The part of our knapsack sprayers that people complain about is the hand valve between hose and lance. It drips, it tires the hand and it lets grit through to the nozzle. I'd like our own trigger valve for smallholders and grounds crews. We'd need about 300,000 a year, at a factory cost of €1.60 or less, assembled.

The hose and the lance both come with an M18 x 1.5 nut and a flat washer, so we need a male thread at each end, with at least 10 mm of thread and a flat face. The pump's relief valve opens at 6.9 bar, and the valve should survive twice that. Passing 3 l/min shouldn't cost more than 0.5 bar. When you let go it has to shut by itself, even at full pressure. Holding it fully open should take 20 N at most at the trigger's far end, and a much harder squeeze mustn't break it. For long rows it has to stay open with the hand relaxed, set and released by the hand that holds it, with 15 N at most. Nothing over 0.5 mm may reach the nozzle. Users must be able to rinse out the grit and change the seals with ordinary tools.

It's held in gloves, so make it 20 to 26 mm across over a hand's width. The carton leaves 210 x 30 x 85 mm with the trigger at rest, and I don't want more than 75 g on the end of the hose. It lives in the sun at 0 to 40 °C, wet with weedkiller and liquid fertiliser, and should last 30,000 squeezes.

## Design

**What the pressure and the hand ask for**

The valve must shut against 6.9 bar (0.69 MPa), and the hand must beat the same spring. That conflict sets most sizes. I start with a 5 mm seat bore and a rod of about 6 mm through the stem seal.

- Open, liquid pushes the 6.15 mm rod outward: 29.7 mm² x 0.69 = 20.5 N. I allow 6 N for seal drag, so the spring needs over 26.5 N near the seat.
- Walls must hold 13.8 bar. I aim for 8 MPa of hoop stress in polypropylene (PP).

**Which way the valve shuts**

| Option | Result |
|---|---|
| Quarter-turn ball | Needs 90° of turn from a trigger that swings about 20°, so it needs gearing as well as a return spring |
| Lifting poppet, supply above the seat | The open rod is still pushed out with 20.5 N, so the spring stays strong; stem and cap seals hold pressure all day |
| Lifting poppet, supply below the seat | Stem and cap seals are relieved whenever the valve is shut |

I take the third. A wall in the body sends liquid under the tower's floor, up through the seat and out through a port.

The spring is 1.4 mm stainless wire, 13.4 mm across, at 2.6 N/mm. Shut, it is 24.4 mm long from 39.3 mm free: 14.9 x 2.6 = 39 N. Fully lifted it gives 62 N at 15.5 mm, against 13.3 mm solid.

**One tube or two**

A single 188 mm tube would save a joint. But its bore can start at only about 12.5 mm inside an M18 thread, and 0.6° of draft over 150 mm takes 1.6 mm off the radius. The passage under the tower's floor would shrink to about 5 mm². With a separate grip, the body's core enters at the joint and leaves about 17 mm².

The joint also gives access to the strainer, which sits inside the grip. A separate housing for a 50 mm strainer would bring the length to about 238 mm, over the 210 mm allowed. Eight windows of 9 x 6.5 mm carry gauze with 0.3 mm openings.

The joint has an M18 x 1.5 thread and a radial O-ring. The 1.8 mm cord is squeezed into 1.37 mm, or 24%.

**A trigger without its own spring**

The pivot lies between palm and stem, 25 mm behind the stem. Squeezing the tail raises the nose, and a fork there lifts the stem by its head. On release the valve spring pulls the nose down again, so the cost aim is spared a second spring.

At full lift the stem resists with 62 + 6 = 68 N. The tail then needs 68 x 23.2 / 108 = 15 N. A tab under the lever lands on the grip and ends the travel, so a harder squeeze goes into the grip and the pivot, not the stem.

The stem lifts 8.9 mm in all, more than the flow needs. Some travel beyond the locked position is necessary to set the lock; the rest costs spring force.

**Staying open with one hand**

A wire loop round lever and grip would be cheaper, but takes the other hand. I put a slider on the lever's nose, under the thumb. Drawn back, its leg stands on the cap and props the nose. Pushed 6 mm forward, the leg drops past the cap's hexagon. Barbed prongs click over a ridge between the two positions. The prop works in compression, so the clips don't carry the spring.

**Pieces and processes**

Brass has about nine times the density of PP, and the grip alone would break the 75 g limit. At 300,000 a year, moulds pay. PP serves the large pieces for cost; acetal is kept for those that slide, snap or touch the spring.

| Piece | Material | Process and what it asks |
|---|---|---|
| Body | PP | Two mould halves, three cores; bores narrow inward, rib flanks lean 31° |
| Grip | PP | Long drafted core, short one at the hose end, two jaws; female thread chased afterwards |
| Cap | PP | One stepped core; female thread chased afterwards |
| Lever | PP | Drawn along its tab; side pins for the pivot holes |
| Strainer | PP | Moulded over the gauze |
| Stem | acetal | Rod formed in an unsplit bore, so no seam rubs its seal |
| Poppet, gland ring | acetal | Two plates; gates on flats |
| Pivot pin | acetal | Two halves, slot along the draw |
| Lock slider | acetal | Two side slides for the barbs |
| Seat seal | NBR | Die-cut disc, 8 x 2.5 mm |
| Spring | stainless 301 | Coiled, ends closed and ground |

Chasing keeps the cores plain, at the price of a second operation. Unscrewing cores are the alternative to cost. Bought parts are the gauze sleeve, three NBR O-rings and an ISO 7050 2.9 x 16 screw.

**Building it, and opening it again**

1. Set the O-rings and gland ring in the cap and push the stem through from above.
2. Add spring and poppet, drive the screw, and press in the seat seal.
3. Screw this bonnet on the tower.
4. Slide the fork under the stem's head and snap the pin in.
5. Push the slider on from the front.
6. Fit the grip O-ring and the strainer, then screw on the grip.

For rinsing, and for the grip's own O-ring, only the grip comes off. For the other seals, the slider, pin and lever come off first, then the cap by its 17.2 mm hexagon.

**Check against the brief**

| Target | Verdict |
|---|---|
| 300,000 a year | Met in the choice of processes: moulding, coiling and die-cutting; chasing capacity still to be planned |
| €1.60 | Not costed; served by PP, one spring and moulded male threads |
| M18 x 1.5, 10 mm of thread, flat faces | Met: ports 13 and 14 mm long, about 11 and 12 mm of full thread behind a plain nose |
| 6.9 bar, survive 13.8 | Not met yet at the tower's floor; the rest to be tested. The grip's O-ring seat sets the 24 mm collar. At 23.4 mm the wall would be 1.7 mm and over my 8 MPa: 1.38 x 21.7 / (2 x 1.7) = 8.8 MPa. At 24 mm it is 2 mm: 1.38 x 22 / (2 x 2) = 7.6 MPa. The tower's 1.4 mm floor is also loaded in bending. Taken as a clamped strip over the 9.6 mm wide passage, it sees 1.38 x 9.6² / (2 x 1.4²) = 32 MPa, about PP's yield, so it must be thickened before release |
| 0.5 bar at 3 l/min | To be tested; when locked, the poppet's brim stands across part of the outlet port |
| Shuts at full pressure | Met by calculation: 39 N against 26.5 N; seal drag to be measured |
| 20 N at the trigger | Met by calculation: 15 N, before pivot friction |
| Survives a hard squeeze | To be tested |
| One-hand lock, 15 N | To be tested; estimate about 7 N |
| Stops 0.5 mm grit | Met: 0.3 mm openings |
| Service with ordinary tools | Met: adjustable spanner, screwdriver and a punch for the pin |
| 20 to 26 mm grip | Met: 24 to 22.2 mm over collar and ribs |
| 210 x 30 x 85 mm | Met: 188 x 25.6 x about 77 mm, trigger at rest |
| 75 g | Met: 65 g |
| Sun, chemicals, 0 to 40 °C | To be tested, NBR above all |
| 30,000 squeezes | Not met yet at 40 °C: the lever's fork must be thickened, then tested |

**Where I would look first**

- **Lever's fork:** I estimate 18 MPa at its slot on a full squeeze, against about 20 MPa that PP bears in repeated use. PP bears less at 40 °C, so the 3.2 mm ledge round the slot must be thickened; first samples should then run the full life.
- **Locked lift:** it is 2.2 mm on paper and about 1.7 mm once play is taken up.
- **Lever pulled up against the lock:** I expect the pin to yield from about 45 N. A hand easily pulls that hard, so the split acetal pin has to give way to a stronger one, such as a steel pin with a clip. Such a pull also loads the stem seal sideways.
- **Small catches:** the pin holds by 0.4 mm a side, and the seat seal by a cup lip 0.4 mm smaller than the disc.
- **Grip O-ring:** the body's mould parting line crosses its land, so flash and step there must be held to 0.05 mm.

design.py (build123d, millimetres) builds the pieces and their assembly, and ends with product, the parts list, where each made piece names the folder of its shop programs. Its other words: bodies: what moves as one, the first standing still; joins: how the copies of a body hold; joints: a tree, each at 0 in the pose drawn; after: joints that move first; holds_by: the pair that keeps a setting, or hand, or load; stops: copies that meet at the end of a range; loops: pins that close a linkage; followers: pushed along until they touch; springs: their two ends; order: each copy with the way it comes from, and how far; show: about six seconds of the product at work; stands: false if it is held, hung or bolted down; comes_out: pulls right out; along: threaded on before the wire is fixed; part_of: the larger machine; limbs: a latch, tab or flap that bends as part of its piece; yearly: how many are made in a year; spec: the ratings, loads, sizes and flows of such a product; lead: screwed in along its way.

FILE: design.py
"""Trigger shut-off valve for a knapsack sprayer, standing locked open. Liquid runs toward -x."""
from math import cos, degrees, radians, sin, tan

from build123d import *


RATED_BAR = 6.9
DRAFT = 0.6
RELIEF = 0.15  # shoulders fall away by this, to leave the mould
PLAY = 0.3  # running fits and threads, on the diameter or width

# 60 degree threads: the male ones are moulded, and start behind a plain nose
PITCH, THREAD_DEPTH, THREAD_CREST, THREAD_NOSE = 1.5, 0.85, 0.25, 1.1
PORT_D = 17.8  # male M18 x 1.5 (6g), for the hose nut and the lance nut
RUN_OUT = 1.5 * PITCH  # the female ones are chased to full depth after moulding, in place of an unscrewing core

# Ribs of body and grip
RIBS, RIB_CREST, RIB_FLANK = 6, 3.3, 31

# Body: x from the outlet's mouth, z from the tube's axis
OUTLET_L, BODY_L, CORE_D, RIB_D = 13, 67.5, 19, 22.8
RIB_START, RIB_RAMP = 15.5, 2
RING_D, RING_L = 24, 3.5
PANEL_L, PANEL_H, PANEL_Y = 18.5, 8.4, 10.4
LABEL_X, LABEL_L, LABEL_H, LABEL_DEPTH = 28, 16, 5.6, 1.2  # the same on the far side
STEM_X, FLANGE_D, FLANGE_Z, FLANGE_FOOT = 33, 25.6, 11.6, 6.4
PIVOT_X, PIVOT_Z = 58, 25
LUG_FOOT, LUG_LEAN, LUG_RIM = 11.9, 5, 2.2
LUG_W, LUG_WEB = 10.4, 2.4
EJECTOR_D, EJECTOR_DROP = 4, 8.3
BOSS_D, BOSS_W = 8.4, 12.9  # round the pivot, between the cheeks
TOWER_D, TOWER_H, TOWER_BORE = 19.8, 10.9, 14  # M20 x 1.5
FLOOR_Z, SEAT_Z, SEAT_BORE, SEAT_D = -2, -1.3, 5, 6.8
OUTLET_BORE, INLET_BORE, DIVIDER = 12.6, 12.8, 1.8
PORT_W, PORT_H, PORT_Z, PASSAGE_Z = 7, 5, 0.7, -3.4  # over and under the tower's floor
SPIGOT_L, PILOT_D, PILOT_L, LAND_D, LAND_L = 14, 19.6, 2, 17.2, 2.4  # a pilot in the grip's mouth, the O-ring's land, then M18 x 1.5

# Grip: x from its mouth
GRIP_L, INLET_L, COLLAR_D, COLLAR_L, FLUTE_RAMP = 120.5, 14, 24, 15, 2.3
GRIP_END_D, GRIP_RIB_END, GRIP_RIB_RAMP = 22.2, 100, 4
MARKS, MARK_D = (21.5, 97), 2.8  # ejector marks in one flute
SEAL_BORE, GRIP_BORE, GRIP_END_BORE = 20, 15, 12.2

# Strainer: x from the spigot's end
STRAINER_D, STRAINER_L, STRAINER_WALL = 11, 50, 1.2
STRAINER_RIM_D, STRAINER_RIM_L, STRAINER_PILOT = 16.1, 1.4, 4
STRAINER_FLAT = 7.5  # on the rim, from the axis: keeps the gate's vestige off the grip
WINDOWS, WINDOW_L, WINDOW_H, WINDOW_PITCH = 4, 9, 6.5, 10.5
GAUZE_T, GAUZE_X = 0.3, 3

# Cap: z from its rim
CAP_D, CAP_H, CAP_EDGE, HEX_AF, HEX_H, HEX_CHAMFER = 25.4, 14.6, 0.5, 17.2, 5, 20
HEX_TURN = 39  # where the corners stand when it is tight
CAP_SEAL_GAP, CAP_SEAL_BORE = 1.55, 18.3  # grips its O-ring lightly
GLAND_D, GLAND_T, GLAND_Z = 13.6, 0.9, 12.9
GLAND_FLAT = 6.2  # from the axis: keeps the gate's vestige off the cap
POCKET_D, POCKET_H, GUIDE_D = 8.9, 2.2, 6.35  # for the stem O-ring and the stem
SINK_H, COLLAR_GAP = 2.4, 0.4  # takes the stem's collar as the valve shuts

# O-rings: bore and cord
GRIP_RING, CAP_RING, STEM_RING = (17, 1.8), (14.5, 2), (6, 1.8)
LEAD_IN = 0.4  # on each edge that a ring is pushed past

LEVER_EDGE, LEVER_TIP = 2, 108.4
BAND_H, BAND_STEP = 2.7, 0.15  # the rounded back stands a little inside the cheeks
LEVER_W, LEVER_WALL, LEVER_ROOF = 18.2, 2.4, 2.3
LEVER_DRAW = 13  # cheeks, ribs and tab lean so far
BACK_LINE, VALLEY_R = [(-23, 18.35), (17, 12.3), (62, 20.7), (108, 32.4)], 30
CHEEK_LINE = [(108, 22.7), (56, 5.7), (1, -5.1), (-4.8, -2.8), (-10.9, 5.7), (-22, 10.5), (-32, 11)]
CROSS_RIBS, CROSS_RIB_T = (22, 56), 1.3
TAB_X, TAB_T, TAB_W, TAB_DROP, SADDLE_R, SADDLE_DEPTH = 90, 2, 17, 10.8, 12, 1.9
SHUT, OPEN = -5, 16  # swing from the locked pose

# Lever's nose and slider: x from the stem, z from the nose's top
NOSE_Z, NOSE_TILT, NOSE_X, NOSE_CHIN = 43.45, 2.5, -7.5, 14
WELL_Y, WELL_Z, WELL_FLARE, WELL_BACK = 6.45, -1.3, 0.15, 12.5  # guides the slider's rails
LEDGE_Z, LEDGE_T, LEDGE_R, CROWN_X, FORK_FRONT, FORK_BACK, FORK_R = -2.3, 3.2, 14, 1, -5.3, 6.6, 1.5
PAD_W, PAD_FRONT, PAD_BACK, PAD_TOP = 17, -15.6, 16.2, [(-16, 4), (3, 5), (17, 3.8)]
SKIRT_Z, LEG_BACK, LEG_WALL = -3.5, -3, 1.7
SERRATIONS, SERRATION_X, SERRATION_PITCH, SERRATION_DEPTH = 12, -1.5, 1.5, 0.3
LOCK_TRAVEL, PRONG_H, BARB_X, BARB_H, BARB_TIP = 6, 2.1, 9.2, 1.4, 0.4
DETENT, LOCK_RAMP, FREE_RAMP, STOP_RAMP = 0.6, 32, 45, 75  # about 7 N to lock or unlock, 27 N to pull the slider off

# Pivot pin
PIN_HEAD_D, PIN_HEAD_H = 7.2, 1.3
PIN_D, PIN_NECK_D, PIN_BARB_L, PIN_BARB_H, PIN_SLOT_W, PIN_SLOT_L = 5.3, 4.5, 2.6, 0.5, 1.6, 10
KEY_W, KEY_R = 1.2, 3.3  # under the head: keeps the slot in line with the load

# Stem, poppet, seat seal and spring
STEM_D = 8
ROD_D, ROD_DRAFT = 6.2, 0.5  # 6 to 6.15 where the O-ring runs
STEM_BORE, NECK_W, NECK_L, HEAD_H = 2.5, 3, 3.7, 2.1
BRIM_D, BRIM_AF, BRIM_H, CUP_D, HUB_D, HUB_H, SOCKET_H = 13.7, 12.2, 1.3, 10.2, 8.6, 10, 3.5
SEAL_D, SEAL_T, SEAL_PROUD, SEAL_SQUEEZE, SEAL_GRIP = 8, 2.5, 0.45, 0.35, 0.4
SCREW_D, SCREW_L, SCREW_HEAD_D, SCREW_HEAD_H = 2.9, 16, 5.5, 1.7  # ISO 7050
WIRE, SPRING_D, COILS, SPRING_FREE = 1.4, 13.4, 7.5, 39.3  # 39 N shut, against 20.5 N of pressure and 6 N of seal drag

NOSE = Pos(STEM_X - PIVOT_X, 0, NOSE_Z - PIVOT_Z) * Rot(0, NOSE_TILT, 0)
NOSE_SIDE = Plane(NOSE * Rot(90, 0, 0))
DRAW = Plane(Rot(0, -LEVER_DRAW, 0))
CROWN = (NOSE * Pos(CROWN_X, 0, LEDGE_Z - LEDGE_R)).position


def lift(swing):
    """How far the ledge's crown raises the stem from the locked pose."""
    return CROWN.rotate(Axis.Y, swing).Z - CROWN.Z


CUP_H = SEAL_T - SEAL_PROUD
POPPET_Z = SEAT_Z + SEAL_PROUD - SEAL_SQUEEZE - lift(SHUT)
STEM_Z = POPPET_Z + HUB_H
ROD_L = FLANGE_Z + CAP_H + HEX_H + COLLAR_GAP - STEM_Z
ROD_END = ROD_D - 2 * ROD_L * tan(radians(ROD_DRAFT))
STEM_L = PIVOT_Z + CROWN.Z + LEDGE_R - STEM_Z  # to the underside of its head
SPRING_L = FLANGE_Z + GLAND_Z - POPPET_Z - BRIM_H
THREAD_X, STEP_X = PILOT_L + LAND_L, SPIGOT_L + STRAINER_RIM_L + PLAY
CEILING_Z = TOWER_H + CAP_SEAL_GAP
LEG_Z = (FLANGE_Z + CAP_H + HEX_H - NOSE_Z + LEG_BACK * sin(radians(NOSE_TILT))) / cos(radians(NOSE_TILT))
LEG_Y, PRONG_Z = WELL_Y - PLAY, LEDGE_Z - LEDGE_T - PLAY / 2


def run(rise, angle):
    return rise / tan(radians(angle))


def chin(z):
    """How far back the front of the lever's nose lies, under the slider's skirt."""
    return NOSE_X + (SKIRT_Z - z) * tan(radians(NOSE_CHIN))


def taper(length):
    return length * tan(radians(DRAFT))


def along_x(x, way=1):
    return Pos(x, 0, 0) * Rot(0, 90 * way, 0)


def turned(points, axis=Axis.Z):
    """A solid of revolution about Z from (r, z), or about X from (x, r)."""
    with BuildPart() as solid:
        with BuildSketch(Plane.XZ):
            Polygon(*points, align=None)
        revolve(axis=axis)
    return solid.part


def thread_turn(tip_r, tip_w, rise):
    """One right-hand turn of a V groove, whose flat tip lies at tip_r and whose mouth lies so much further out."""
    mouth = tip_w / 2 + abs(rise) * tan(radians(30))
    with BuildPart() as groove:
        with BuildSketch(Plane.XZ):
            Polygon((tip_r + rise, -mouth), (tip_r + rise, mouth), (tip_r, tip_w / 2), (tip_r, -tip_w / 2), align=None)
        sweep(path=Edge.make_helix(PITCH, PITCH, tip_r), is_frenet=True)
    return Rot(0, 0, 40) * groove.part


def screw(d, length):
    """A threaded rod up z, with a plain nose."""
    r, root = d / 2, d / 2 - THREAD_DEPTH
    groove = thread_turn(root, PITCH - THREAD_CREST - 2 * run(THREAD_DEPTH, 60), THREAD_DEPTH + 0.1)
    with BuildPart() as rod:
        add(turned([(0, 0), (r, 0), (r, length - THREAD_NOSE - 0.7), (root - 0.05, length - THREAD_NOSE), (root - 0.05, length), (0, length)]))
        for turn in range(-1, int(length / PITCH) + 2):
            add(Pos(0, 0, (turn - 0.25) * PITCH) * groove, mode=Mode.SUBTRACT)
    return rod.part


def nut_grooves(d, depth):
    """The turns of a female thread that takes screw(d, ...), in a hole of that depth."""
    end = depth - RUN_OUT
    groove = Rot(0, 0, 360 * (end / PITCH - 0.25)) * thread_turn((d + PLAY) / 2, THREAD_CREST, -THREAD_DEPTH - 0.12)
    return [Pos(0, 0, end - turn * PITCH) * groove for turn in range(1, int(end / PITCH) + 3)]


def ribs(start, end, outline):
    """Ribs whose crests run from one (x, r) to another, one on top, trimmed to an (x, r) outline."""
    height, fall = 3.5, degrees((start[1] - end[1]) / (end[0] - start[0]))
    with BuildPart() as rib:
        with BuildSketch(Plane.YZ.offset(-5)), Locations((0, 0.3 - height / 2)):
            Trapezoid(RIB_CREST + 2 * (height - 0.3) * tan(radians(RIB_FLANK)), height, 90 - RIB_FLANK)
        extrude(amount=GRIP_L)
    with BuildPart() as star:
        add([Rot(360 / RIBS * k, 0, 0) * Pos(start[0], 0, start[1]) * Rot(0, fall, 0) * rib.part for k in range(RIBS)])
        add(turned([(outline[0][0], 0), *outline, (outline[-1][0], 0)], Axis.X), mode=Mode.INTERSECT)
    return star.part


def lug():
    """The lever's pivot post, about the pivot: a web between two rims, under a wide boss."""
    height = PIVOT_Z - CORE_D / 2 + 2.5
    with BuildPart() as post:
        with BuildSketch(Plane.XZ):
            Trapezoid(LUG_FOOT, height, 90 - LUG_LEAN, align=(Align.CENTER, Align.MAX))
            Circle(LUG_FOOT / 2 - height * tan(radians(LUG_LEAN)))
        extrude(amount=LUG_W / 2, taper=DRAFT)
        with BuildSketch(Plane.XZ):
            Circle(BOSS_D / 2)
        extrude(amount=BOSS_W / 2, taper=DRAFT)
        with BuildSketch(Plane.XZ.offset(LUG_WEB / 2)) as pocket:
            with Locations((0, -BOSS_D / 2 - 0.6)):
                Trapezoid(LUG_FOOT - 2 * LUG_RIM, height - BOSS_D / 2, 90 - LUG_LEAN, align=(Align.CENTER, Align.MAX))
            fillet(pocket.vertices().group_by(Axis.Y)[-1], 1.5)
        extrude(amount=LUG_W / 2, taper=-2, mode=Mode.SUBTRACT)
        with BuildSketch(Plane.XZ.offset(LUG_WEB / 2)), Locations((0, -EJECTOR_DROP)):
            Circle(EJECTOR_D / 2)  # pad for an ejector pin
        extrude(amount=0.25)
        with BuildSketch(Plane.XZ):
            Circle((PIN_D + PLAY) / 2)
        extrude(amount=BOSS_W, taper=-DRAFT, mode=Mode.SUBTRACT)
        mirror(about=Plane.XZ)
    return post.part


def body_outside():
    core, ring, rib, flange, spigot = CORE_D / 2, RING_D / 2, RIB_D / 2, FLANGE_D / 2, BODY_L + THREAD_X
    pilot, land = PILOT_D / 2, LAND_D / 2
    crest = [(RIB_START - 0.5, core - 0.5), (RIB_START + RIB_RAMP, rib), (BODY_L - 1, rib)]
    with BuildPart() as body:
        with BuildSketch(Plane.XZ) as tube:
            Polygon((OUTLET_L, 0), (OUTLET_L, core), (BODY_L - RING_L - 2, core), (BODY_L - RING_L + 0.4, ring), (BODY_L - RELIEF / 3, ring),
                    (BODY_L, pilot), (BODY_L + PILOT_L - RELIEF / 3, pilot), (BODY_L + PILOT_L, land), (spigot, land), (spigot, 0), align=None)
            fillet([v for v in tube.vertices() if v.Y > rib or v.X < RIB_START and v.Y > 1], 0.6)
            fillet(tube.vertices().sort_by_distance((BODY_L + PILOT_L, land, 0))[0], 0.6)
            fillet(tube.vertices().sort_by_distance((BODY_L, pilot, 0))[0], 0.3)
        revolve(axis=Axis.X)
        add(ribs(crest[1], crest[2], crest))
        with BuildSketch(Plane.XY):  # label panel, between two ribs on each side
            with Locations((LABEL_X, 0)):
                Trapezoid(PANEL_L + 0.6, PANEL_Y, 88, align=(Align.CENTER, Align.MIN))
            mirror(about=Plane.XZ)
        extrude(amount=PANEL_H / 2, both=True)
        for side in (Plane.XZ, Plane.XZ.reverse()):
            with BuildSketch(Pos(LABEL_X, 0, 0) * side.offset(PANEL_Y - LABEL_DEPTH)):
                RectangleRounded(LABEL_L, LABEL_H, 0.5)
            extrude(amount=2 * LABEL_DEPTH, taper=-5, mode=Mode.SUBTRACT)
        with BuildSketch(Plane.XZ.shift_origin((STEM_X, 0, 0))) as drum:
            Polygon((0, FLANGE_FOOT), (core, FLANGE_FOOT), (flange, FLANGE_Z - 2.2), (flange, FLANGE_Z - RELIEF),
                    (TOWER_D / 2 + 0.3, FLANGE_Z), (0, FLANGE_Z), align=None)
            fillet(drum.vertices().group_by(Axis.X)[-1].sort_by(Axis.Y)[0], 2)
        revolve(axis=Axis((STEM_X, 0, 0), (0, 0, 1)))
        add(Pos(PIVOT_X, 0, PIVOT_Z) * lug())
        add(along_x(OUTLET_L, -1) * screw(PORT_D, OUTLET_L))
        add(along_x(spigot) * screw(PORT_D, SPIGOT_L - THREAD_X))
        add(Pos(STEM_X, 0, FLANGE_Z) * screw(TOWER_D, TOWER_H))
    return body.part


def body_bores():
    """The inlet runs under the tower's floor, the seat leads up into the tower, and a port leads on to the outlet."""
    bore, seat, top, mouth = TOWER_BORE / 2, SEAT_D / 2, FLANGE_Z + TOWER_H, BODY_L + SPIGOT_L
    front = STEM_X - bore - DIVIDER
    with BuildPart() as divider:
        with BuildSketch(Plane.XY.offset(PASSAGE_Z - 1)), Locations((STEM_X, 0)):
            Circle(bore + DIVIDER)
        extrude(amount=CORE_D)
        split(bisect_by=Plane((STEM_X, 0, PASSAGE_Z), z_dir=(-taper(1), 0, 1)))
    with BuildPart() as inlet:
        with BuildSketch(Plane.YZ.offset(mouth)):
            Circle(INLET_BORE / 2)
        extrude(amount=STEM_X - bore + 0.5 - mouth, taper=DRAFT)
        add(divider.part, mode=Mode.SUBTRACT)
    tower = turned([(0, PASSAGE_Z - 0.2), (SEAT_BORE / 2 - 0.05, PASSAGE_Z - 0.2), (SEAT_BORE / 2, SEAT_Z), (seat, SEAT_Z),
                    (seat + 0.6, FLOOR_Z), (bore, FLOOR_Z), (bore + taper(top - FLOOR_Z), top), (0, top)])
    with BuildPart() as outlet:
        with BuildSketch(Plane.YZ):
            Circle(OUTLET_BORE / 2)
        extrude(amount=front, taper=DRAFT)
        with BuildSketch(Plane.YZ.offset(front)), Locations((0, PORT_Z)):
            SlotOverall(PORT_W, PORT_H)
        extrude(amount=2 * DIVIDER, taper=DRAFT)
    return inlet.part, Pos(STEM_X, 0, 0) * tower, outlet.part


def make_body():
    with BuildPart() as body:
        add(body_outside())
        for bore in body_bores():
            add(bore, mode=Mode.SUBTRACT)
    return body.part


def grip_outside():
    collar, tail = COLLAR_D / 2, GRIP_L - INLET_L
    crest = [(COLLAR_L - 1, collar - 0.05), (GRIP_RIB_END, GRIP_END_D / 2), (GRIP_RIB_END + GRIP_RIB_RAMP + 0.5, PORT_D / 2 - 0.2)]
    with BuildPart() as grip:
        with BuildSketch(Plane.XZ) as tube:
            Polygon((0, 0), (0, collar), (COLLAR_L, collar), (COLLAR_L + FLUTE_RAMP, CORE_D / 2 + 0.1), (tail, PORT_D / 2 + 0.1), (tail, 0), align=None)
            fillet(tube.vertices().group_by(Axis.X)[0].sort_by(Axis.Y)[-1], 0.6)
        revolve(axis=Axis.X)
        for x in MARKS:
            with BuildSketch(Plane(Rot(180 / RIBS, 0, 0) * Pos(x, 0, CORE_D / 2 - 0.1 - (x - COLLAR_L) * (CORE_D - PORT_D) / 2 / (tail - COLLAR_L)))):
                Circle(MARK_D / 2)
            extrude(amount=1, mode=Mode.SUBTRACT)
        add(ribs(crest[0], crest[1], crest))
        add(along_x(tail) * screw(PORT_D, INLET_L))
    return grip.part


def grip_bores():
    """From the mouth: O-ring seat, the thread's core hole, strainer's step and the long bore. From the hose: the inlet."""
    seal, hole, tail = SEAL_BORE / 2, (PORT_D + PLAY) / 2 - THREAD_DEPTH, GRIP_L - INLET_L
    bore = turned([(0, 0), (0, seal + LEAD_IN), (0.7, seal), (THREAD_X, seal - taper(THREAD_X)), (THREAD_X, hole + taper(STEP_X - THREAD_X)), (STEP_X, hole),
                   (STEP_X, GRIP_BORE / 2), (tail - 2, GRIP_BORE / 2 - taper(tail - STEP_X)), (tail, GRIP_END_BORE / 2), (tail, 0)], Axis.X)
    return bore, turned([(tail, 0), (tail, GRIP_END_BORE / 2), (GRIP_L, GRIP_END_BORE / 2 + taper(INLET_L)), (GRIP_L, 0)], Axis.X)


def make_grip():
    with BuildPart() as grip:
        add(grip_outside())
        for bore in grip_bores():
            add(bore, mode=Mode.SUBTRACT)
        for groove in nut_grooves(PORT_D, STEP_X - THREAD_X):
            add(along_x(THREAD_X) * groove, mode=Mode.SUBTRACT)
    return grip.part


def strainer_wall(x, depth=0):
    """A point (x, r) so deep in the strainer's tapered wall, from its bore."""
    return x, STRAINER_D / 2 - STRAINER_WALL - taper(x) + depth


def strainer_bore():
    end = STRAINER_L - STRAINER_WALL
    return turned([(-STRAINER_PILOT, 0), strainer_wall(-STRAINER_PILOT), strainer_wall(end), (end, 0)], Axis.X)


def make_gauze():
    end = STRAINER_L - GAUZE_X
    return turned([strainer_wall(GAUZE_X), strainer_wall(GAUZE_X, GAUZE_T), strainer_wall(end, GAUZE_T), strainer_wall(end)], Axis.X)


def make_strainer():
    """A cage moulded over the gauze; its pilot stands in the body's spigot"""
    pilot, rim, tip = INLET_BORE / 2 - 0.1, STRAINER_RIM_D / 2, strainer_wall(STRAINER_L, STRAINER_WALL)[1]
    with BuildPart() as strainer:
        add(turned([(-STRAINER_PILOT, 0), (-STRAINER_PILOT, pilot - LEAD_IN), (1 - STRAINER_PILOT, pilot), (0, pilot), (0, rim), (STRAINER_RIM_L - 0.1, rim),
                    (STRAINER_RIM_L, STRAINER_D / 2), (STRAINER_L - 0.8, tip), (STRAINER_L - RELIEF, tip - 0.6), (STRAINER_L, 0)], Axis.X))
        with BuildSketch(Plane.XZ), Locations((STRAINER_L / 2, 0)), GridLocations(WINDOW_PITCH, 0, WINDOWS, 1):
            RectangleRounded(WINDOW_L, WINDOW_H, 0.8)
        extrude(amount=STRAINER_D, both=True, mode=Mode.SUBTRACT)
        split(bisect_by=Plane.XY.offset(-STRAINER_FLAT))
        add(make_gauze(), mode=Mode.SUBTRACT)
        add(strainer_bore(), mode=Mode.SUBTRACT)
    return strainer.part


def cap_bore():
    """The thread's core hole, seat of the cap O-ring, step for the gland ring, pocket of the stem O-ring, and the stem's guide."""
    step, top = GLAND_Z + GLAND_T, CAP_H + HEX_H - SINK_H
    bores = [(CAP_SEAL_BORE, 0, CEILING_Z), (GLAND_D + PLAY, CEILING_Z, step), (POCKET_D, step, step + POCKET_H), (GUIDE_D, step + POCKET_H, top)]
    with BuildPart() as bore:
        add(turned([(0, 0), *[p for d, z0, z1 in bores for p in ((d / 2 + taper(z1 - z0), z0), (d / 2, z1))], (0, top)]))
        for d, z, lead in ((CAP_SEAL_BORE, 0, 1), (POCKET_D, step, LEAD_IN)):
            with Locations((0, 0, z)):
                Cone(d / 2 + lead, d / 2 - lead, 2 * lead, align=(Align.CENTER, Align.CENTER, Align.MIN))
    return bore.part


def cap_outside():
    top, corner = CAP_H + HEX_H, CAP_D / 2 - HEX_AF / 2
    with BuildPart() as cap:
        with BuildSketch(Plane.XY.offset(CAP_H)) as hexagon:
            RegularPolygon(HEX_AF / 2, 6, major_radius=False, rotation=HEX_TURN)
            fillet(hexagon.vertices(), 0.8)
        extrude(amount=HEX_H, taper=DRAFT)
        add(turned([(HEX_AF / 2, top), (CAP_D / 2, top), (CAP_D / 2, top - corner * tan(radians(HEX_CHAMFER)))]), mode=Mode.SUBTRACT)
        with BuildSketch(Plane.XZ) as drum:
            Polygon((0, 0), (CAP_D / 2, 0), (CAP_D / 2 - taper(CAP_H), CAP_H), (0, CAP_H), align=None)
            fillet([v for v in drum.vertices() if v.X > 1], CAP_EDGE)
        revolve(axis=Axis.Z)
        with BuildSketch(Plane.XY.offset(top)):
            Circle(STEM_D / 2 + PLAY)
        extrude(amount=-SINK_H, taper=DRAFT, mode=Mode.SUBTRACT)
    return cap.part


def make_cap():
    with BuildPart() as cap:
        add(cap_outside())
        add(cap_bore(), mode=Mode.SUBTRACT)
        for groove in nut_grooves(TOWER_D, CEILING_Z):
            add(groove, mode=Mode.SUBTRACT)
    return cap.part

def make_gland_ring():
    """Takes the spring's thrust into the cap and closes the stem O-ring's pocket"""
    with BuildPart() as ring:
        with BuildSketch():
            Circle(GLAND_D / 2)
            Circle(GUIDE_D / 2 + 0.05, mode=Mode.SUBTRACT)
            with Locations((GLAND_FLAT, 0)):
                Rectangle(GLAND_D, GLAND_D, align=(Align.MIN, Align.CENTER), mode=Mode.SUBTRACT)
        extrude(amount=GLAND_T)
    return ring.part


def stem_bore():
    """Cores the rod out, and takes the poppet's screw."""
    depth = ROD_L + 2
    return turned([(0, 0), (STEM_BORE / 2, 0), (STEM_BORE / 2 - taper(depth), depth), (0, depth)])


def make_stem():
    """A seamless rod, a collar, and a flat neck under a square head, which lies across the lever's fork."""
    r, end = STEM_D / 2, ROD_END / 2
    with BuildPart() as stem:
        with BuildSketch(Plane.XZ):
            Polygon((0, 0), (end - 0.25, 0), (end, 0.6), (ROD_D / 2, ROD_L), (r, ROD_L), (r, STEM_L), (0, STEM_L), align=None)
        revolve(axis=Axis.Z)
        with BuildSketch(Plane.XY.offset(STEM_L)):
            RectangleRounded(STEM_D + 0.2, STEM_D + 0.2, 1)
        extrude(amount=HEAD_H)
        chamfer(stem.faces().sort_by(Axis.Z)[-1].edges(), 0.5)
        with BuildSketch(Plane.YZ), Locations(*[(side * (NECK_W / 2 + r), STEM_L - NECK_L / 2) for side in (-1, 1)]):
            RectangleRounded(STEM_D, NECK_L, 0.3)
        extrude(amount=STEM_D, both=True, mode=Mode.SUBTRACT)
        add(stem_bore(), mode=Mode.SUBTRACT)
    return stem.part


def poppet_bore():
    """The seal's cup, with a lip that keeps it in, and a countersunk hole that takes the ISO 7050 head below the cup's floor."""
    cup, head, hole = (SEAL_D - SEAL_GRIP) / 2, SCREW_HEAD_D / 2 + 0.1, SCREW_D / 2 + 0.1
    throat = CUP_H + SCREW_HEAD_H
    return turned([(0, 0), (cup + 0.15, 0), (cup, 0.3), (cup + 0.17, 0.9), (cup, CUP_H),
                   (head, CUP_H), (head, throat - head + hole), (hole, throat), (hole, HUB_H), (0, HUB_H)])


def make_poppet():
    """Carries the seat seal, and the spring on its brim, which runs in the tower"""
    brim, cup, hub, socket, top = BRIM_D / 2, CUP_D / 2, HUB_D / 2, ROD_END / 2 + 0.05, HUB_H + SOCKET_H
    with BuildPart() as poppet:
        add(turned([(0, 0), (brim, 0), (brim, BRIM_H - 0.2), (brim - 0.2, BRIM_H), (cup, BRIM_H), (cup - 0.05, CUP_H + 1), (hub, CUP_H + 2.5),
                    (hub - taper(top), top), (socket + taper(SOCKET_H), top), (socket, HUB_H), (0, HUB_H)]))
        with Locations((0, -BRIM_AF / 2 - 1, 0), (0, BRIM_AF / 2 + 1, 0)):  # flats let the liquid past the brim
            Box(BRIM_D, 2, 3 * BRIM_H, mode=Mode.SUBTRACT)
        add(poppet_bore(), mode=Mode.SUBTRACT)
    return poppet.part


def make_screw():
    r, head = SCREW_D / 2, SCREW_HEAD_D / 2
    return turned([(0, 0), (head, 0), (head, head - r - SCREW_HEAD_H), (r, -SCREW_HEAD_H), (r, 2 - SCREW_L), (0.3, -SCREW_L), (0, -SCREW_L)])


def make_seat_seal():
    """A plain rubber disc, pressed into the poppet's cup"""
    with BuildPart() as seal:
        with BuildSketch():
            Circle(SEAL_D / 2)
        extrude(amount=SEAL_T)
    return seal.part


def make_spring():
    with BuildPart() as spring:
        with BuildSketch():
            Circle(SPRING_D / 2)
            Circle(SPRING_D / 2 - WIRE, mode=Mode.SUBTRACT)
        extrude(amount=SPRING_L)
    return spring.part


def make_o_ring(bore, cord):
    with BuildPart() as ring:
        Torus((bore + cord) / 2, cord / 2)
    return ring.part


def lever_block(inset=0, drop=0):
    """The lever's drafted plan, up to its back; with an inset and a drop, the channel in it."""
    neck, valley, arm, tail = [(x, z - drop) for x, z in BACK_LINE]
    front = (neck[0] - 20, neck[1] + 20 * tan(radians(NOSE_TILT)))
    with BuildPart() as block:
        with BuildSketch(DRAW.offset(-12)) as plan:
            with Locations((LEVER_TIP + 0.1 - inset, 0)):
                Rectangle(150, LEVER_W + 2 * taper(12) - 2 * inset, align=(Align.MAX, Align.CENTER))
            fillet(plan.vertices().group_by(Axis.X)[-1], 3.5 - inset)
        extrude(amount=45, taper=DRAFT)
        with BuildSketch(Plane.XZ) as side:
            with BuildLine():
                nose = Line(front, neck)
                TangentArc(neck, valley, tangent=nose % 1)
                ThreePointArc(valley, arm, tail)
                Polyline(tail, (tail[0] + 10, -20), (front[0], -20), front)
            make_face()
            fillet(side.vertices().sort_by_distance((*valley, 0))[0], VALLEY_R + drop)
        extrude(amount=LEVER_W, both=True, mode=Mode.INTERSECT)
    return block.part


def below_cheeks():
    tail, belly, heel, toe, throat, jaw, nose = CHEEK_LINE
    with BuildPart() as below:
        with BuildSketch(Plane.XZ):
            with BuildLine():
                arm = ThreePointArc(tail, belly, heel)
                TangentArc(heel, toe, tangent=arm % 1)
                ThreePointArc(toe, throat, jaw)
                Polyline(jaw, nose, (nose[0] - 40, nose[1]), (nose[0] - 40, -60), (tail[0] + 40, -60),
                         (tail[0] + 40, tail[1] + 40 * tan(radians(LEVER_DRAW))), tail)
            make_face()
        extrude(amount=2 * LEVER_W, both=True)
    return below.part


def over_prongs():
    """The solid part of the nose. Under it, a ridge parts the barbs' two notches, and a steep wall ends the front one."""
    under, notch, ridge = LEDGE_Z - LEDGE_T, PRONG_Z + BARB_H + 0.1, PRONG_Z + BARB_H - DETENT - PLAY / 2
    front, back, tip = BARB_X - LOCK_TRAVEL, WELL_BACK + 2, BARB_X + run(BARB_H, STOP_RAMP)
    ridge_front = tip - LOCK_TRAVEL + BARB_TIP + run(notch - ridge, LOCK_RAMP)
    with BuildPart() as nose:
        with BuildSketch(NOSE_SIDE):
            Polygon((3 * NOSE_X, 2), (3 * NOSE_X, under), (front + run(under - PRONG_Z, STOP_RAMP), under), (front + run(notch - PRONG_Z, STOP_RAMP), notch),
                    (tip - LOCK_TRAVEL + BARB_TIP, notch), (ridge_front, ridge),
                    (tip - run(notch - ridge, FREE_RAMP), ridge), (tip, notch), (back, notch), (back, 2), align=None)
        extrude(amount=LEVER_W, both=True)
        with BuildSketch(NOSE_SIDE):  # a web between the prongs, flush with the ridge, ties the fork's tines together
            Polygon((CROWN_X, notch), (CROWN_X, under), (front, under), (ridge_front, ridge), (WELL_BACK, ridge), (back, notch), align=None)
        extrude(amount=LEG_Y - LEG_WALL - PLAY, both=True)
    return nose.part


def lever_well():
    """The slider's track, and in its floor the crowned fork that lifts the stem by its head."""
    with BuildPart() as well:
        with BuildSketch(NOSE_SIDE):
            with BuildLine():
                crown = CenterArc((CROWN_X, LEDGE_Z - LEDGE_R), LEDGE_R, 76, 14 + degrees((CROWN_X - FORK_FRONT) / LEDGE_R))
                Polyline(crown @ 1, (FORK_FRONT, -8), (2 * NOSE_X, -8), (2 * NOSE_X, 1), (FORK_BACK + 2, 1), (FORK_BACK + 1, (crown @ 0).Y), crown @ 0)
            make_face()
        extrude(amount=LEG_Y - LEG_WALL, both=True)
        with BuildSketch(Plane(NOSE * Plane.YZ.offset(WELL_BACK).location)):
            Polygon((-WELL_Y, WELL_Z), (WELL_Y, WELL_Z), (WELL_Y + 2 * WELL_FLARE, -WELL_Z), (-WELL_Y - 2 * WELL_FLARE, -WELL_Z), align=None)
        extrude(amount=-30)
        with BuildSketch(Plane(NOSE)), Locations((FORK_BACK, 0)):
            RectangleRounded(20, NECK_W + 0.5, FORK_R, align=(Align.MAX, Align.CENTER))
        extrude(amount=-8, taper=DRAFT)
    return well.part


def lever_holes():
    """The near cheek's hole, with a keyway, and the far cheek's smaller one."""
    with BuildPart() as near:
        with BuildSketch(Plane.XZ):
            Circle((PIN_D + PLAY) / 2)
            Rectangle(KEY_W + PLAY, KEY_R + PLAY / 2, rotation=LEVER_DRAW, align=(Align.CENTER, Align.MIN))
        extrude(amount=2 * LEVER_W)
    with BuildPart() as far:
        with BuildSketch(Plane.XZ):
            Circle(PIN_NECK_D / 2 + 0.1)
        extrude(amount=-2 * LEVER_W)
    return [near.part, far.part]


def make_lever():
    """A ribbed channel; the saddle tab under its tail lands on the grip and takes a hard squeeze."""
    with BuildPart() as channel:
        add(lever_block(LEVER_WALL, LEVER_ROOF))
        with BuildSketch(DRAW.offset(-1)), Locations(*[(x, 0) for x in CROSS_RIBS]):
            Rectangle(CROSS_RIB_T, LEVER_W)
        extrude(amount=12, taper=-DRAFT, mode=Mode.SUBTRACT)
        add(over_prongs(), mode=Mode.SUBTRACT)
    with BuildPart() as tab:
        with BuildSketch(DRAW.offset(-TAB_DROP)), Locations((TAB_X, 0)):
            RectangleRounded(TAB_T, TAB_W, 0.7)
        extrude(amount=TAB_DROP + 4.5, taper=-DRAFT)
        fillet(tab.faces().sort_by(Axis((0, 0, 0), DRAW.z_dir))[0].edges(), 0.6)
        with Locations(DRAW.location * Pos(TAB_X, 0, SADDLE_DEPTH - TAB_DROP - SADDLE_R)):
            Cylinder(SADDLE_R, 2 * TAB_T, rotation=(0, 90, 0), mode=Mode.SUBTRACT)
    with BuildPart() as lever:
        add(lever_block(BAND_STEP))
        back = [f for f in lever.faces() if f.normal_at().dot(DRAW.z_dir) > 0.8]
        fillet([e for f in back for e in f.edges() if abs(e.center().Y) > WELL_Y or e.center().X > TAB_X], LEVER_EDGE)
        add(lever_block(0, BAND_H))
        add(channel.part, mode=Mode.SUBTRACT)
        add(below_cheeks(), mode=Mode.SUBTRACT)
        with BuildSketch(NOSE_SIDE):
            Polygon((NOSE_X, 2), (3 * NOSE_X, 2), (3 * NOSE_X, -10), (chin(-10), -10), (NOSE_X, SKIRT_Z), align=None)
        extrude(amount=LEVER_W, both=True, mode=Mode.SUBTRACT)
        add(lever_well(), mode=Mode.SUBTRACT)
        add(tab.part)
        add(lever_holes(), mode=Mode.SUBTRACT)
    return lever.part


def slider_hollow():
    """Inside the leg, between the prongs and the rails, and up into the pad."""
    with BuildPart() as hollow:
        with BuildSketch(Plane.XY.offset(LEG_Z)), Locations((PAD_FRONT + LEG_WALL + 0.3, 0)):
            SlotOverall(PAD_BACK - PAD_FRONT - 5, 2 * (LEG_Y - LEG_WALL + taper(10)), align=(Align.MIN, Align.CENTER))
        extrude(amount=2 - LEG_Z, taper=DRAFT)
        with BuildSketch(Plane.XY.offset(LEG_Z)):
            Rectangle(PAD_BACK + 2, 2 * (LEG_Y - LEG_WALL + taper(10)), align=(Align.MIN, Align.CENTER))
        extrude(amount=PLAY / 2 - LEG_Z, taper=DRAFT)
    return hollow.part


def make_lock_slider():
    """Drawn back, its leg stands on the cap and props the lever's nose; pushed forward, the leg drops past the hexagon."""
    gap, tip = PLAY / 2, BARB_X + run(BARB_H, STOP_RAMP)
    end = tip + BARB_TIP + run(BARB_H, LOCK_RAMP)
    with BuildPart() as leg:
        with BuildSketch(Plane.XY.offset(SKIRT_Z)), Locations((PAD_FRONT + 0.15, 0)):
            SlotOverall(PAD_BACK - PAD_FRONT, 2 * LEG_Y + 0.1, align=(Align.MIN, Align.CENTER))
        extrude(amount=LEG_Z - SKIRT_Z, taper=DRAFT)
        with BuildSketch(Plane.XZ):  # its foot reaches back under the nose
            Polygon((PAD_FRONT, 0), (PAD_FRONT, LEG_Z), (LEG_BACK, LEG_Z), (LEG_BACK, PRONG_Z), (chin(PRONG_Z) - gap, PRONG_Z), (NOSE_X, SKIRT_Z), (NOSE_X, 0), align=None)
        extrude(amount=PAD_W, both=True, mode=Mode.INTERSECT)
    with BuildPart() as slider:
        with BuildSketch(Plane.XY.offset(SKIRT_Z)), Locations((PAD_FRONT, 0)):
            SlotOverall(PAD_BACK - PAD_FRONT, PAD_W, align=(Align.MIN, Align.CENTER))
        extrude(amount=10, taper=DRAFT)
        with BuildSketch(Plane.XZ):
            with BuildLine():
                top = ThreePointArc(*PAD_TOP)
                Polyline(top @ 1, (PAD_TOP[2][0], 10), (PAD_TOP[0][0], 10), top @ 0)
            make_face()
            first = (SERRATION_X - PAD_TOP[0][0]) / top.length
            with Locations(*[top @ (first + k * SERRATION_PITCH / top.length) + (0, 0.6 - SERRATION_DEPTH) for k in range(SERRATIONS)]):
                Circle(0.6)
            with Locations((NOSE_X, gap)):
                Rectangle(30, 10, align=(Align.MIN, Align.MAX))
        extrude(amount=PAD_W, both=True, mode=Mode.SUBTRACT)
        add(leg.part)
        with BuildSketch(Plane.XZ):  # rigid rails over the nose's floor, and barbed prongs under it
            Polygon((NOSE_X, 1), (NOSE_X, WELL_Z + gap), (WELL_BACK - 1, WELL_Z + gap), (WELL_BACK - 0.5, WELL_Z + 0.7), (WELL_BACK - 0.5, 1), align=None)
            Polygon((LEG_BACK - 1, PRONG_Z), (LEG_BACK - 1, PRONG_Z - PRONG_H), (end, PRONG_Z - PRONG_H), (end, PRONG_Z),
                    (tip + BARB_TIP, PRONG_Z + BARB_H), (tip, PRONG_Z + BARB_H), (BARB_X, PRONG_Z), align=None)
        extrude(amount=LEG_Y, both=True)
        add(slider_hollow(), mode=Mode.SUBTRACT)
    return slider.part


def make_pivot_pin():
    """The split barb passes the near cheek and the lug freely, and snaps through the far cheek's smaller hole. Its sloped back lets it be pushed out again."""
    r, neck, shank, grip = PIN_D / 2, PIN_NECK_D / 2, LEVER_W - LEVER_WALL - 0.2, LEVER_W + 0.1
    tip, foot = grip + PIN_BARB_L, neck - PIN_BARB_H - 0.05
    barb = turned([(0, grip), (foot, grip), (neck, grip + 0.45), (neck, grip + 0.8), (foot - 0.2, tip), (0, tip)])
    with BuildPart() as pin:
        with BuildSketch(Plane.XZ) as profile:
            Polygon((0, -PIN_HEAD_H), (PIN_HEAD_D / 2, RELIEF - PIN_HEAD_H), (PIN_HEAD_D / 2, 0), (r, 0), (r, shank - 0.6), (neck, shank), (neck, grip + 0.3),
                    (0, grip + 0.3), align=None)
            fillet(profile.vertices().group_by(Axis.X)[-1].sort_by(Axis.Y)[0], 0.6)
        revolve(axis=Axis.Z)
        add([Pos(side * PIN_BARB_H, 0, 0) * barb for side in (-1, 1)])  # each half is as round as the hole that it passes
        with BuildSketch(Plane.XZ):  # pointed key
            Polygon((-KEY_W / 2, 0), (KEY_W / 2, 0), (KEY_W / 2, 1.4), (0.2, LEVER_WALL - PLAY), (-0.2, LEVER_WALL - PLAY), (-KEY_W / 2, 1.4), align=None)
        extrude(amount=KEY_R)
        with BuildSketch(Plane.XZ), Locations((0, tip)):
            SlotOverall(2 * PIN_SLOT_L, PIN_SLOT_W, rotation=90)
        extrude(amount=PIN_D, both=True, taper=-DRAFT, mode=Mode.SUBTRACT)
    return pin.part


def thread(male, size, start, end):
    return {"male": male, "d": size, "pitch": PITCH, "from": start, "to": end}


AXIS_Z = RING_D / 2
TUBE = Pos(0, 0, AXIS_Z)
TOWER = TUBE * Pos(STEM_X, 0, 0)
PIVOT = TUBE * Pos(PIVOT_X, 0, PIVOT_Z)

if __name__ == "__main__":
    assembly = Compound(children=[
        TUBE * make_body(),  # Body-1
        TUBE * Pos(BODY_L, 0, 0) * make_grip(),  # Grip-1
        TUBE * along_x(BODY_L + PILOT_L + LAND_L / 2 + 0.1) * make_o_ring(*GRIP_RING),  # Grip O-ring-1
        TUBE * Pos(BODY_L + SPIGOT_L, 0, 0) * make_strainer(),  # Strainer-1
        TUBE * Pos(BODY_L + SPIGOT_L, 0, 0) * make_gauze(),  # Gauze-1
        TOWER * Pos(0, 0, FLANGE_Z) * make_cap(),  # Cap-1
        TOWER * Pos(0, 0, FLANGE_Z + TOWER_H + CAP_SEAL_GAP / 2) * make_o_ring(*CAP_RING),  # Cap O-ring-1
        TOWER * Pos(0, 0, FLANGE_Z + GLAND_Z) * make_gland_ring(),  # Gland ring-1
        TOWER * Pos(0, 0, FLANGE_Z + GLAND_Z + GLAND_T + POCKET_H / 2) * make_o_ring(*STEM_RING),  # Stem O-ring-1
        TOWER * Pos(0, 0, STEM_Z) * make_stem(),  # Stem-1
        TOWER * Pos(0, 0, POPPET_Z) * make_poppet(),  # Poppet-1
        TOWER * Pos(0, 0, POPPET_Z + CUP_H + 0.1) * Rot(180, 0, 0) * make_screw(),  # Screw-1
        TOWER * Pos(0, 0, POPPET_Z - SEAL_PROUD) * make_seat_seal(),  # Seat seal-1
        TOWER * Pos(0, 0, POPPET_Z + BRIM_H) * make_spring(),  # Spring-1
        PIVOT * make_lever(),  # Lever-1
        PIVOT * DRAW.location * Pos(0, -LEVER_W / 2, 0) * Rot(-90, 0, 0) * make_pivot_pin(),  # Pivot pin-1
        PIVOT * NOSE * make_lock_slider(),  # Lock slider-1
    ])

BLACK = "#1c1c1e plastic"
PRONGS = [("near prong", -1), ("far prong", 1)]
product = {
    "name": "Sprayer trigger valve",
    "yearly": 300000,
    "pieces": {
        "Body": {"folder": "body", "material": "PP", "finish": BLACK, "threads": [
            thread(True, 18, [0, 0, 0], [OUTLET_L, 0, 0]),
            thread(True, 18, [BODY_L + THREAD_X, 0, 0], [BODY_L + SPIGOT_L, 0, 0]),
            thread(True, 20, [STEM_X, 0, FLANGE_Z], [STEM_X, 0, FLANGE_Z + TOWER_H])]},
        "Grip": {"folder": "grip", "material": "PP", "finish": BLACK, "threads": [
            thread(False, 18, [THREAD_X, 0, 0], [STEP_X - RUN_OUT, 0, 0]),
            thread(True, 18, [GRIP_L - INLET_L, 0, 0], [GRIP_L, 0, 0])]},
        "Cap": {"folder": "cap", "material": "PP", "finish": BLACK, "threads": [thread(False, 20, [0, 0, 0], [0, 0, CEILING_Z - RUN_OUT])]},
        "Lever": {"folder": "lever", "material": "PP", "finish": BLACK},
        "Strainer": {"folder": "strainer", "material": "PP", "finish": "white plastic"},
        "Stem": {"folder": "stem", "material": "acetal (POM)", "finish": BLACK},
        "Poppet": {"folder": "poppet", "material": "acetal (POM)", "finish": "white plastic"},
        "Gland ring": {"folder": "gland_ring", "material": "acetal (POM)", "finish": "white plastic"},
        "Pivot pin": {"folder": "pivot_pin", "material": "acetal (POM)", "finish": BLACK},
        "Lock slider": {"folder": "lock_slider", "material": "acetal (POM)", "finish": "#e2302c plastic"},
        "Seat seal": {"folder": "seat_seal", "material": "rubber NBR", "finish": "black rubber"},
        "Spring": {"folder": "spring", "material": "stainless spring steel 301", "finish": "stainless steel"},
        "Gauze": {"bought": "filter gauze sleeve, 50 mesh", "material": "stainless steel 304", "finish": "stainless steel", "grams": 1},
        "Screw": {"bought": f"countersunk tapping screw ISO 7050 {SCREW_D} x {SCREW_L}, A2", "material": "stainless steel 304", "finish": "stainless steel",
                  "threads": [{"male": True, "d": SCREW_D, "pitch": -1.1, "from": [0, 0, -SCREW_HEAD_H], "to": [0, 0, -SCREW_L]}]},
        "Grip O-ring": {"bought": "ORING %gx%g" % GRIP_RING, "material": "rubber NBR"},
        "Cap O-ring": {"bought": "ORING %gx%g" % CAP_RING, "material": "rubber NBR"},
        "Stem O-ring": {"bought": "ORING %gx%g" % STEM_RING, "material": "rubber NBR"},
    },
    "bodies": {"frame": ["Body-1"], "lever": ["Lever-1", "Pivot pin-1"], "stem": ["Stem-1", "Poppet-1", "Screw-1", "Seat seal-1"], "slider": ["Lock slider-1"], "grip": ["Grip-1"]},
    "joins": [["Pivot pin-1", "Lever-1", "snap"], ["Seat seal-1", "Poppet-1", "press"], ["Strainer-1", "Gauze-1", "overmould"]],
    "joints": [
        {"name": "squeeze", "type": "hinge", "on": "frame", "moves": "lever", "at": PIVOT.position, "axis": [0, 1, 0],
         "range": [SHUT, OPEN], "after": {"unlock": LOCK_TRAVEL}, "holds_by": ["Lock slider-1", "Cap-1"]},
        {"name": "lift", "type": "slide", "on": "frame", "moves": "stem", "at": TOWER.position, "axis": [0, 0, 1], "range": [lift(SHUT), lift(OPEN)]},
        {"name": "unlock", "type": "slide", "on": "lever", "moves": "slider", "at": (PIVOT * NOSE).position, "axis": -Plane(NOSE).x_dir,
         "range": [0, LOCK_TRAVEL], "holds_by": ["Lock slider-1", "Lever-1"]},
        {"name": "unscrew", "type": "screw", "on": "frame", "moves": "grip", "at": TUBE.position, "axis": [1, 0, 0], "pitch": PITCH,
         "range": [0, 360 * (SPIGOT_L - THREAD_X) / PITCH], "comes_out": True},
    ],
    "stops": [
        {"joint": "squeeze", "at": OPEN, "between": ["Lever-1", "Grip-1"]},
        {"joint": "squeeze", "at": SHUT, "between": ["Seat seal-1", "Body-1"]},
        {"joint": "unlock", "at": 0, "between": ["Lock slider-1", "Lever-1"]},
        {"joint": "unlock", "at": LOCK_TRAVEL, "between": ["near prong", "Lever-1"]},  # the far prong's barb stops it too
    ],
    # The prongs bend 3.4 degrees over the detent, and their whole range only as the slider goes on or comes off
    "limbs": [{"name": name, "of": "Lock slider-1",
               "box": [[LEG_BACK, min(side * 4, side * 7), PRONG_Z - PRONG_H], [WELL_BACK + 1, max(side * 4, side * 7), PRONG_Z + BARB_H]],
               "at": (PIVOT * NOSE * Pos(LEG_BACK, side * (LEG_Y - LEG_WALL / 2), PRONG_Z - PRONG_H / 2)).position,
               "axis": [0, 1, 0], "range": [0, 5.7]} for name, side in PRONGS],
    "followers": [{"joint": name, "between": [name, "Lever-1"], "toward": -1} for name, _ in PRONGS],
    # No pin lies here: the spring holds the stem's flat head on the ledge's crown, which acts as a pin about its centre
    "loops": [{"type": "slot", "between": ["stem", "lever"], "at": PIVOT.position + CROWN, "axis": [0, 1, 0], "along": [1, 0, 0]}],
    "springs": [{"copy": "Spring-1", "from": ["stem", [STEM_X, 0, AXIS_Z + POPPET_Z + BRIM_H]], "to": ["frame", [STEM_X, 0, AXIS_Z + FLANGE_Z + GLAND_Z]]}],

    "order": [
        {"put": ["Body-1"]},
        {"group": "bonnet", "steps": [
            {"put": ["Cap-1"]},
            {"put": ["Stem O-ring-1", "Cap O-ring-1"], "from": [0, 0, -1], "travel": 20},
            {"put": ["Gland ring-1"], "from": [0, 0, -1], "travel": 20},
            {"put": ["Stem-1"], "from": [0, 0, 1], "travel": 25},
            {"put": ["Spring-1"], "from": [0, 0, -1], "travel": 20},
            {"put": ["Poppet-1"], "from": [0, 0, -1], "travel": 20},
            {"put": ["Screw-1"], "from": [0, 0, -1], "travel": 20},
            {"put": ["Seat seal-1"], "from": [0, 0, -1], "travel": 10}]},
        {"put": ["@bonnet"], "from": [0, 0, 1], "travel": 30, "lead": PITCH, "at": TOWER.position},
        {"put": ["Lever-1"], "path": [[12, 0, 0], [0, 0, 30]]},
        {"put": ["Pivot pin-1"], "from": [0, -1, 0], "travel": 25},
        {"put": ["Lock slider-1"], "from": -Plane(NOSE).x_dir, "travel": 30},
        {"put": ["Grip O-ring-1"], "from": [1, 0, 0], "travel": 15},
        {"group": "filter", "steps": [{"put": ["Gauze-1"]}, {"put": ["Strainer-1"], "from": [1, 0, 0], "travel": 55}]},
        {"put": ["@filter"], "from": [1, 0, 0], "travel": 10},
        {"put": ["Grip-1"], "from": [1, 0, 0], "travel": 66, "lead": PITCH, "at": TUBE.position},
    ],
    "show": [
        {"move": {"squeeze": OPEN}, "seconds": 0.8},
        {"move": {"unlock": LOCK_TRAVEL}, "seconds": 0.7},
        {"move": {"squeeze": SHUT}, "seconds": 1.2},
        {"move": {"squeeze": OPEN}, "seconds": 1.4},
        {"move": {"unlock": 0}, "seconds": 0.8},
        {"move": {"squeeze": 0}, "seconds": 1},
    ],
    "spec": {
        "size": [188, 26, 68],
        "grams": 65,
        "mates": [["Body-1", "M18x1.5"], ["Grip-1", "M18x1.5"]],
        "work": [{"drive": "squeeze", "by": "hand", "out": "lift", "travel": 8.8, "newtons": 6}],  # the seal's drag, on top of the spring
        "loads": [{"in": copy, "bar": RATED_BAR} for copy in ("Body-1", "Grip-1", "Cap-1")],
        "flows": [{"of": "water", "bar": RATED_BAR, "in": [BODY_L + GRIP_L - 2, 0, AXIS_Z], "out": [2, 0, AXIS_Z], "bore": 4,
                   "open": {"unlock": LOCK_TRAVEL, "squeeze": OPEN}, "shut": {"unlock": LOCK_TRAVEL, "squeeze": SHUT}}],
    },
    "stands": False,
    "part_of": "knapsack sprayer",
}
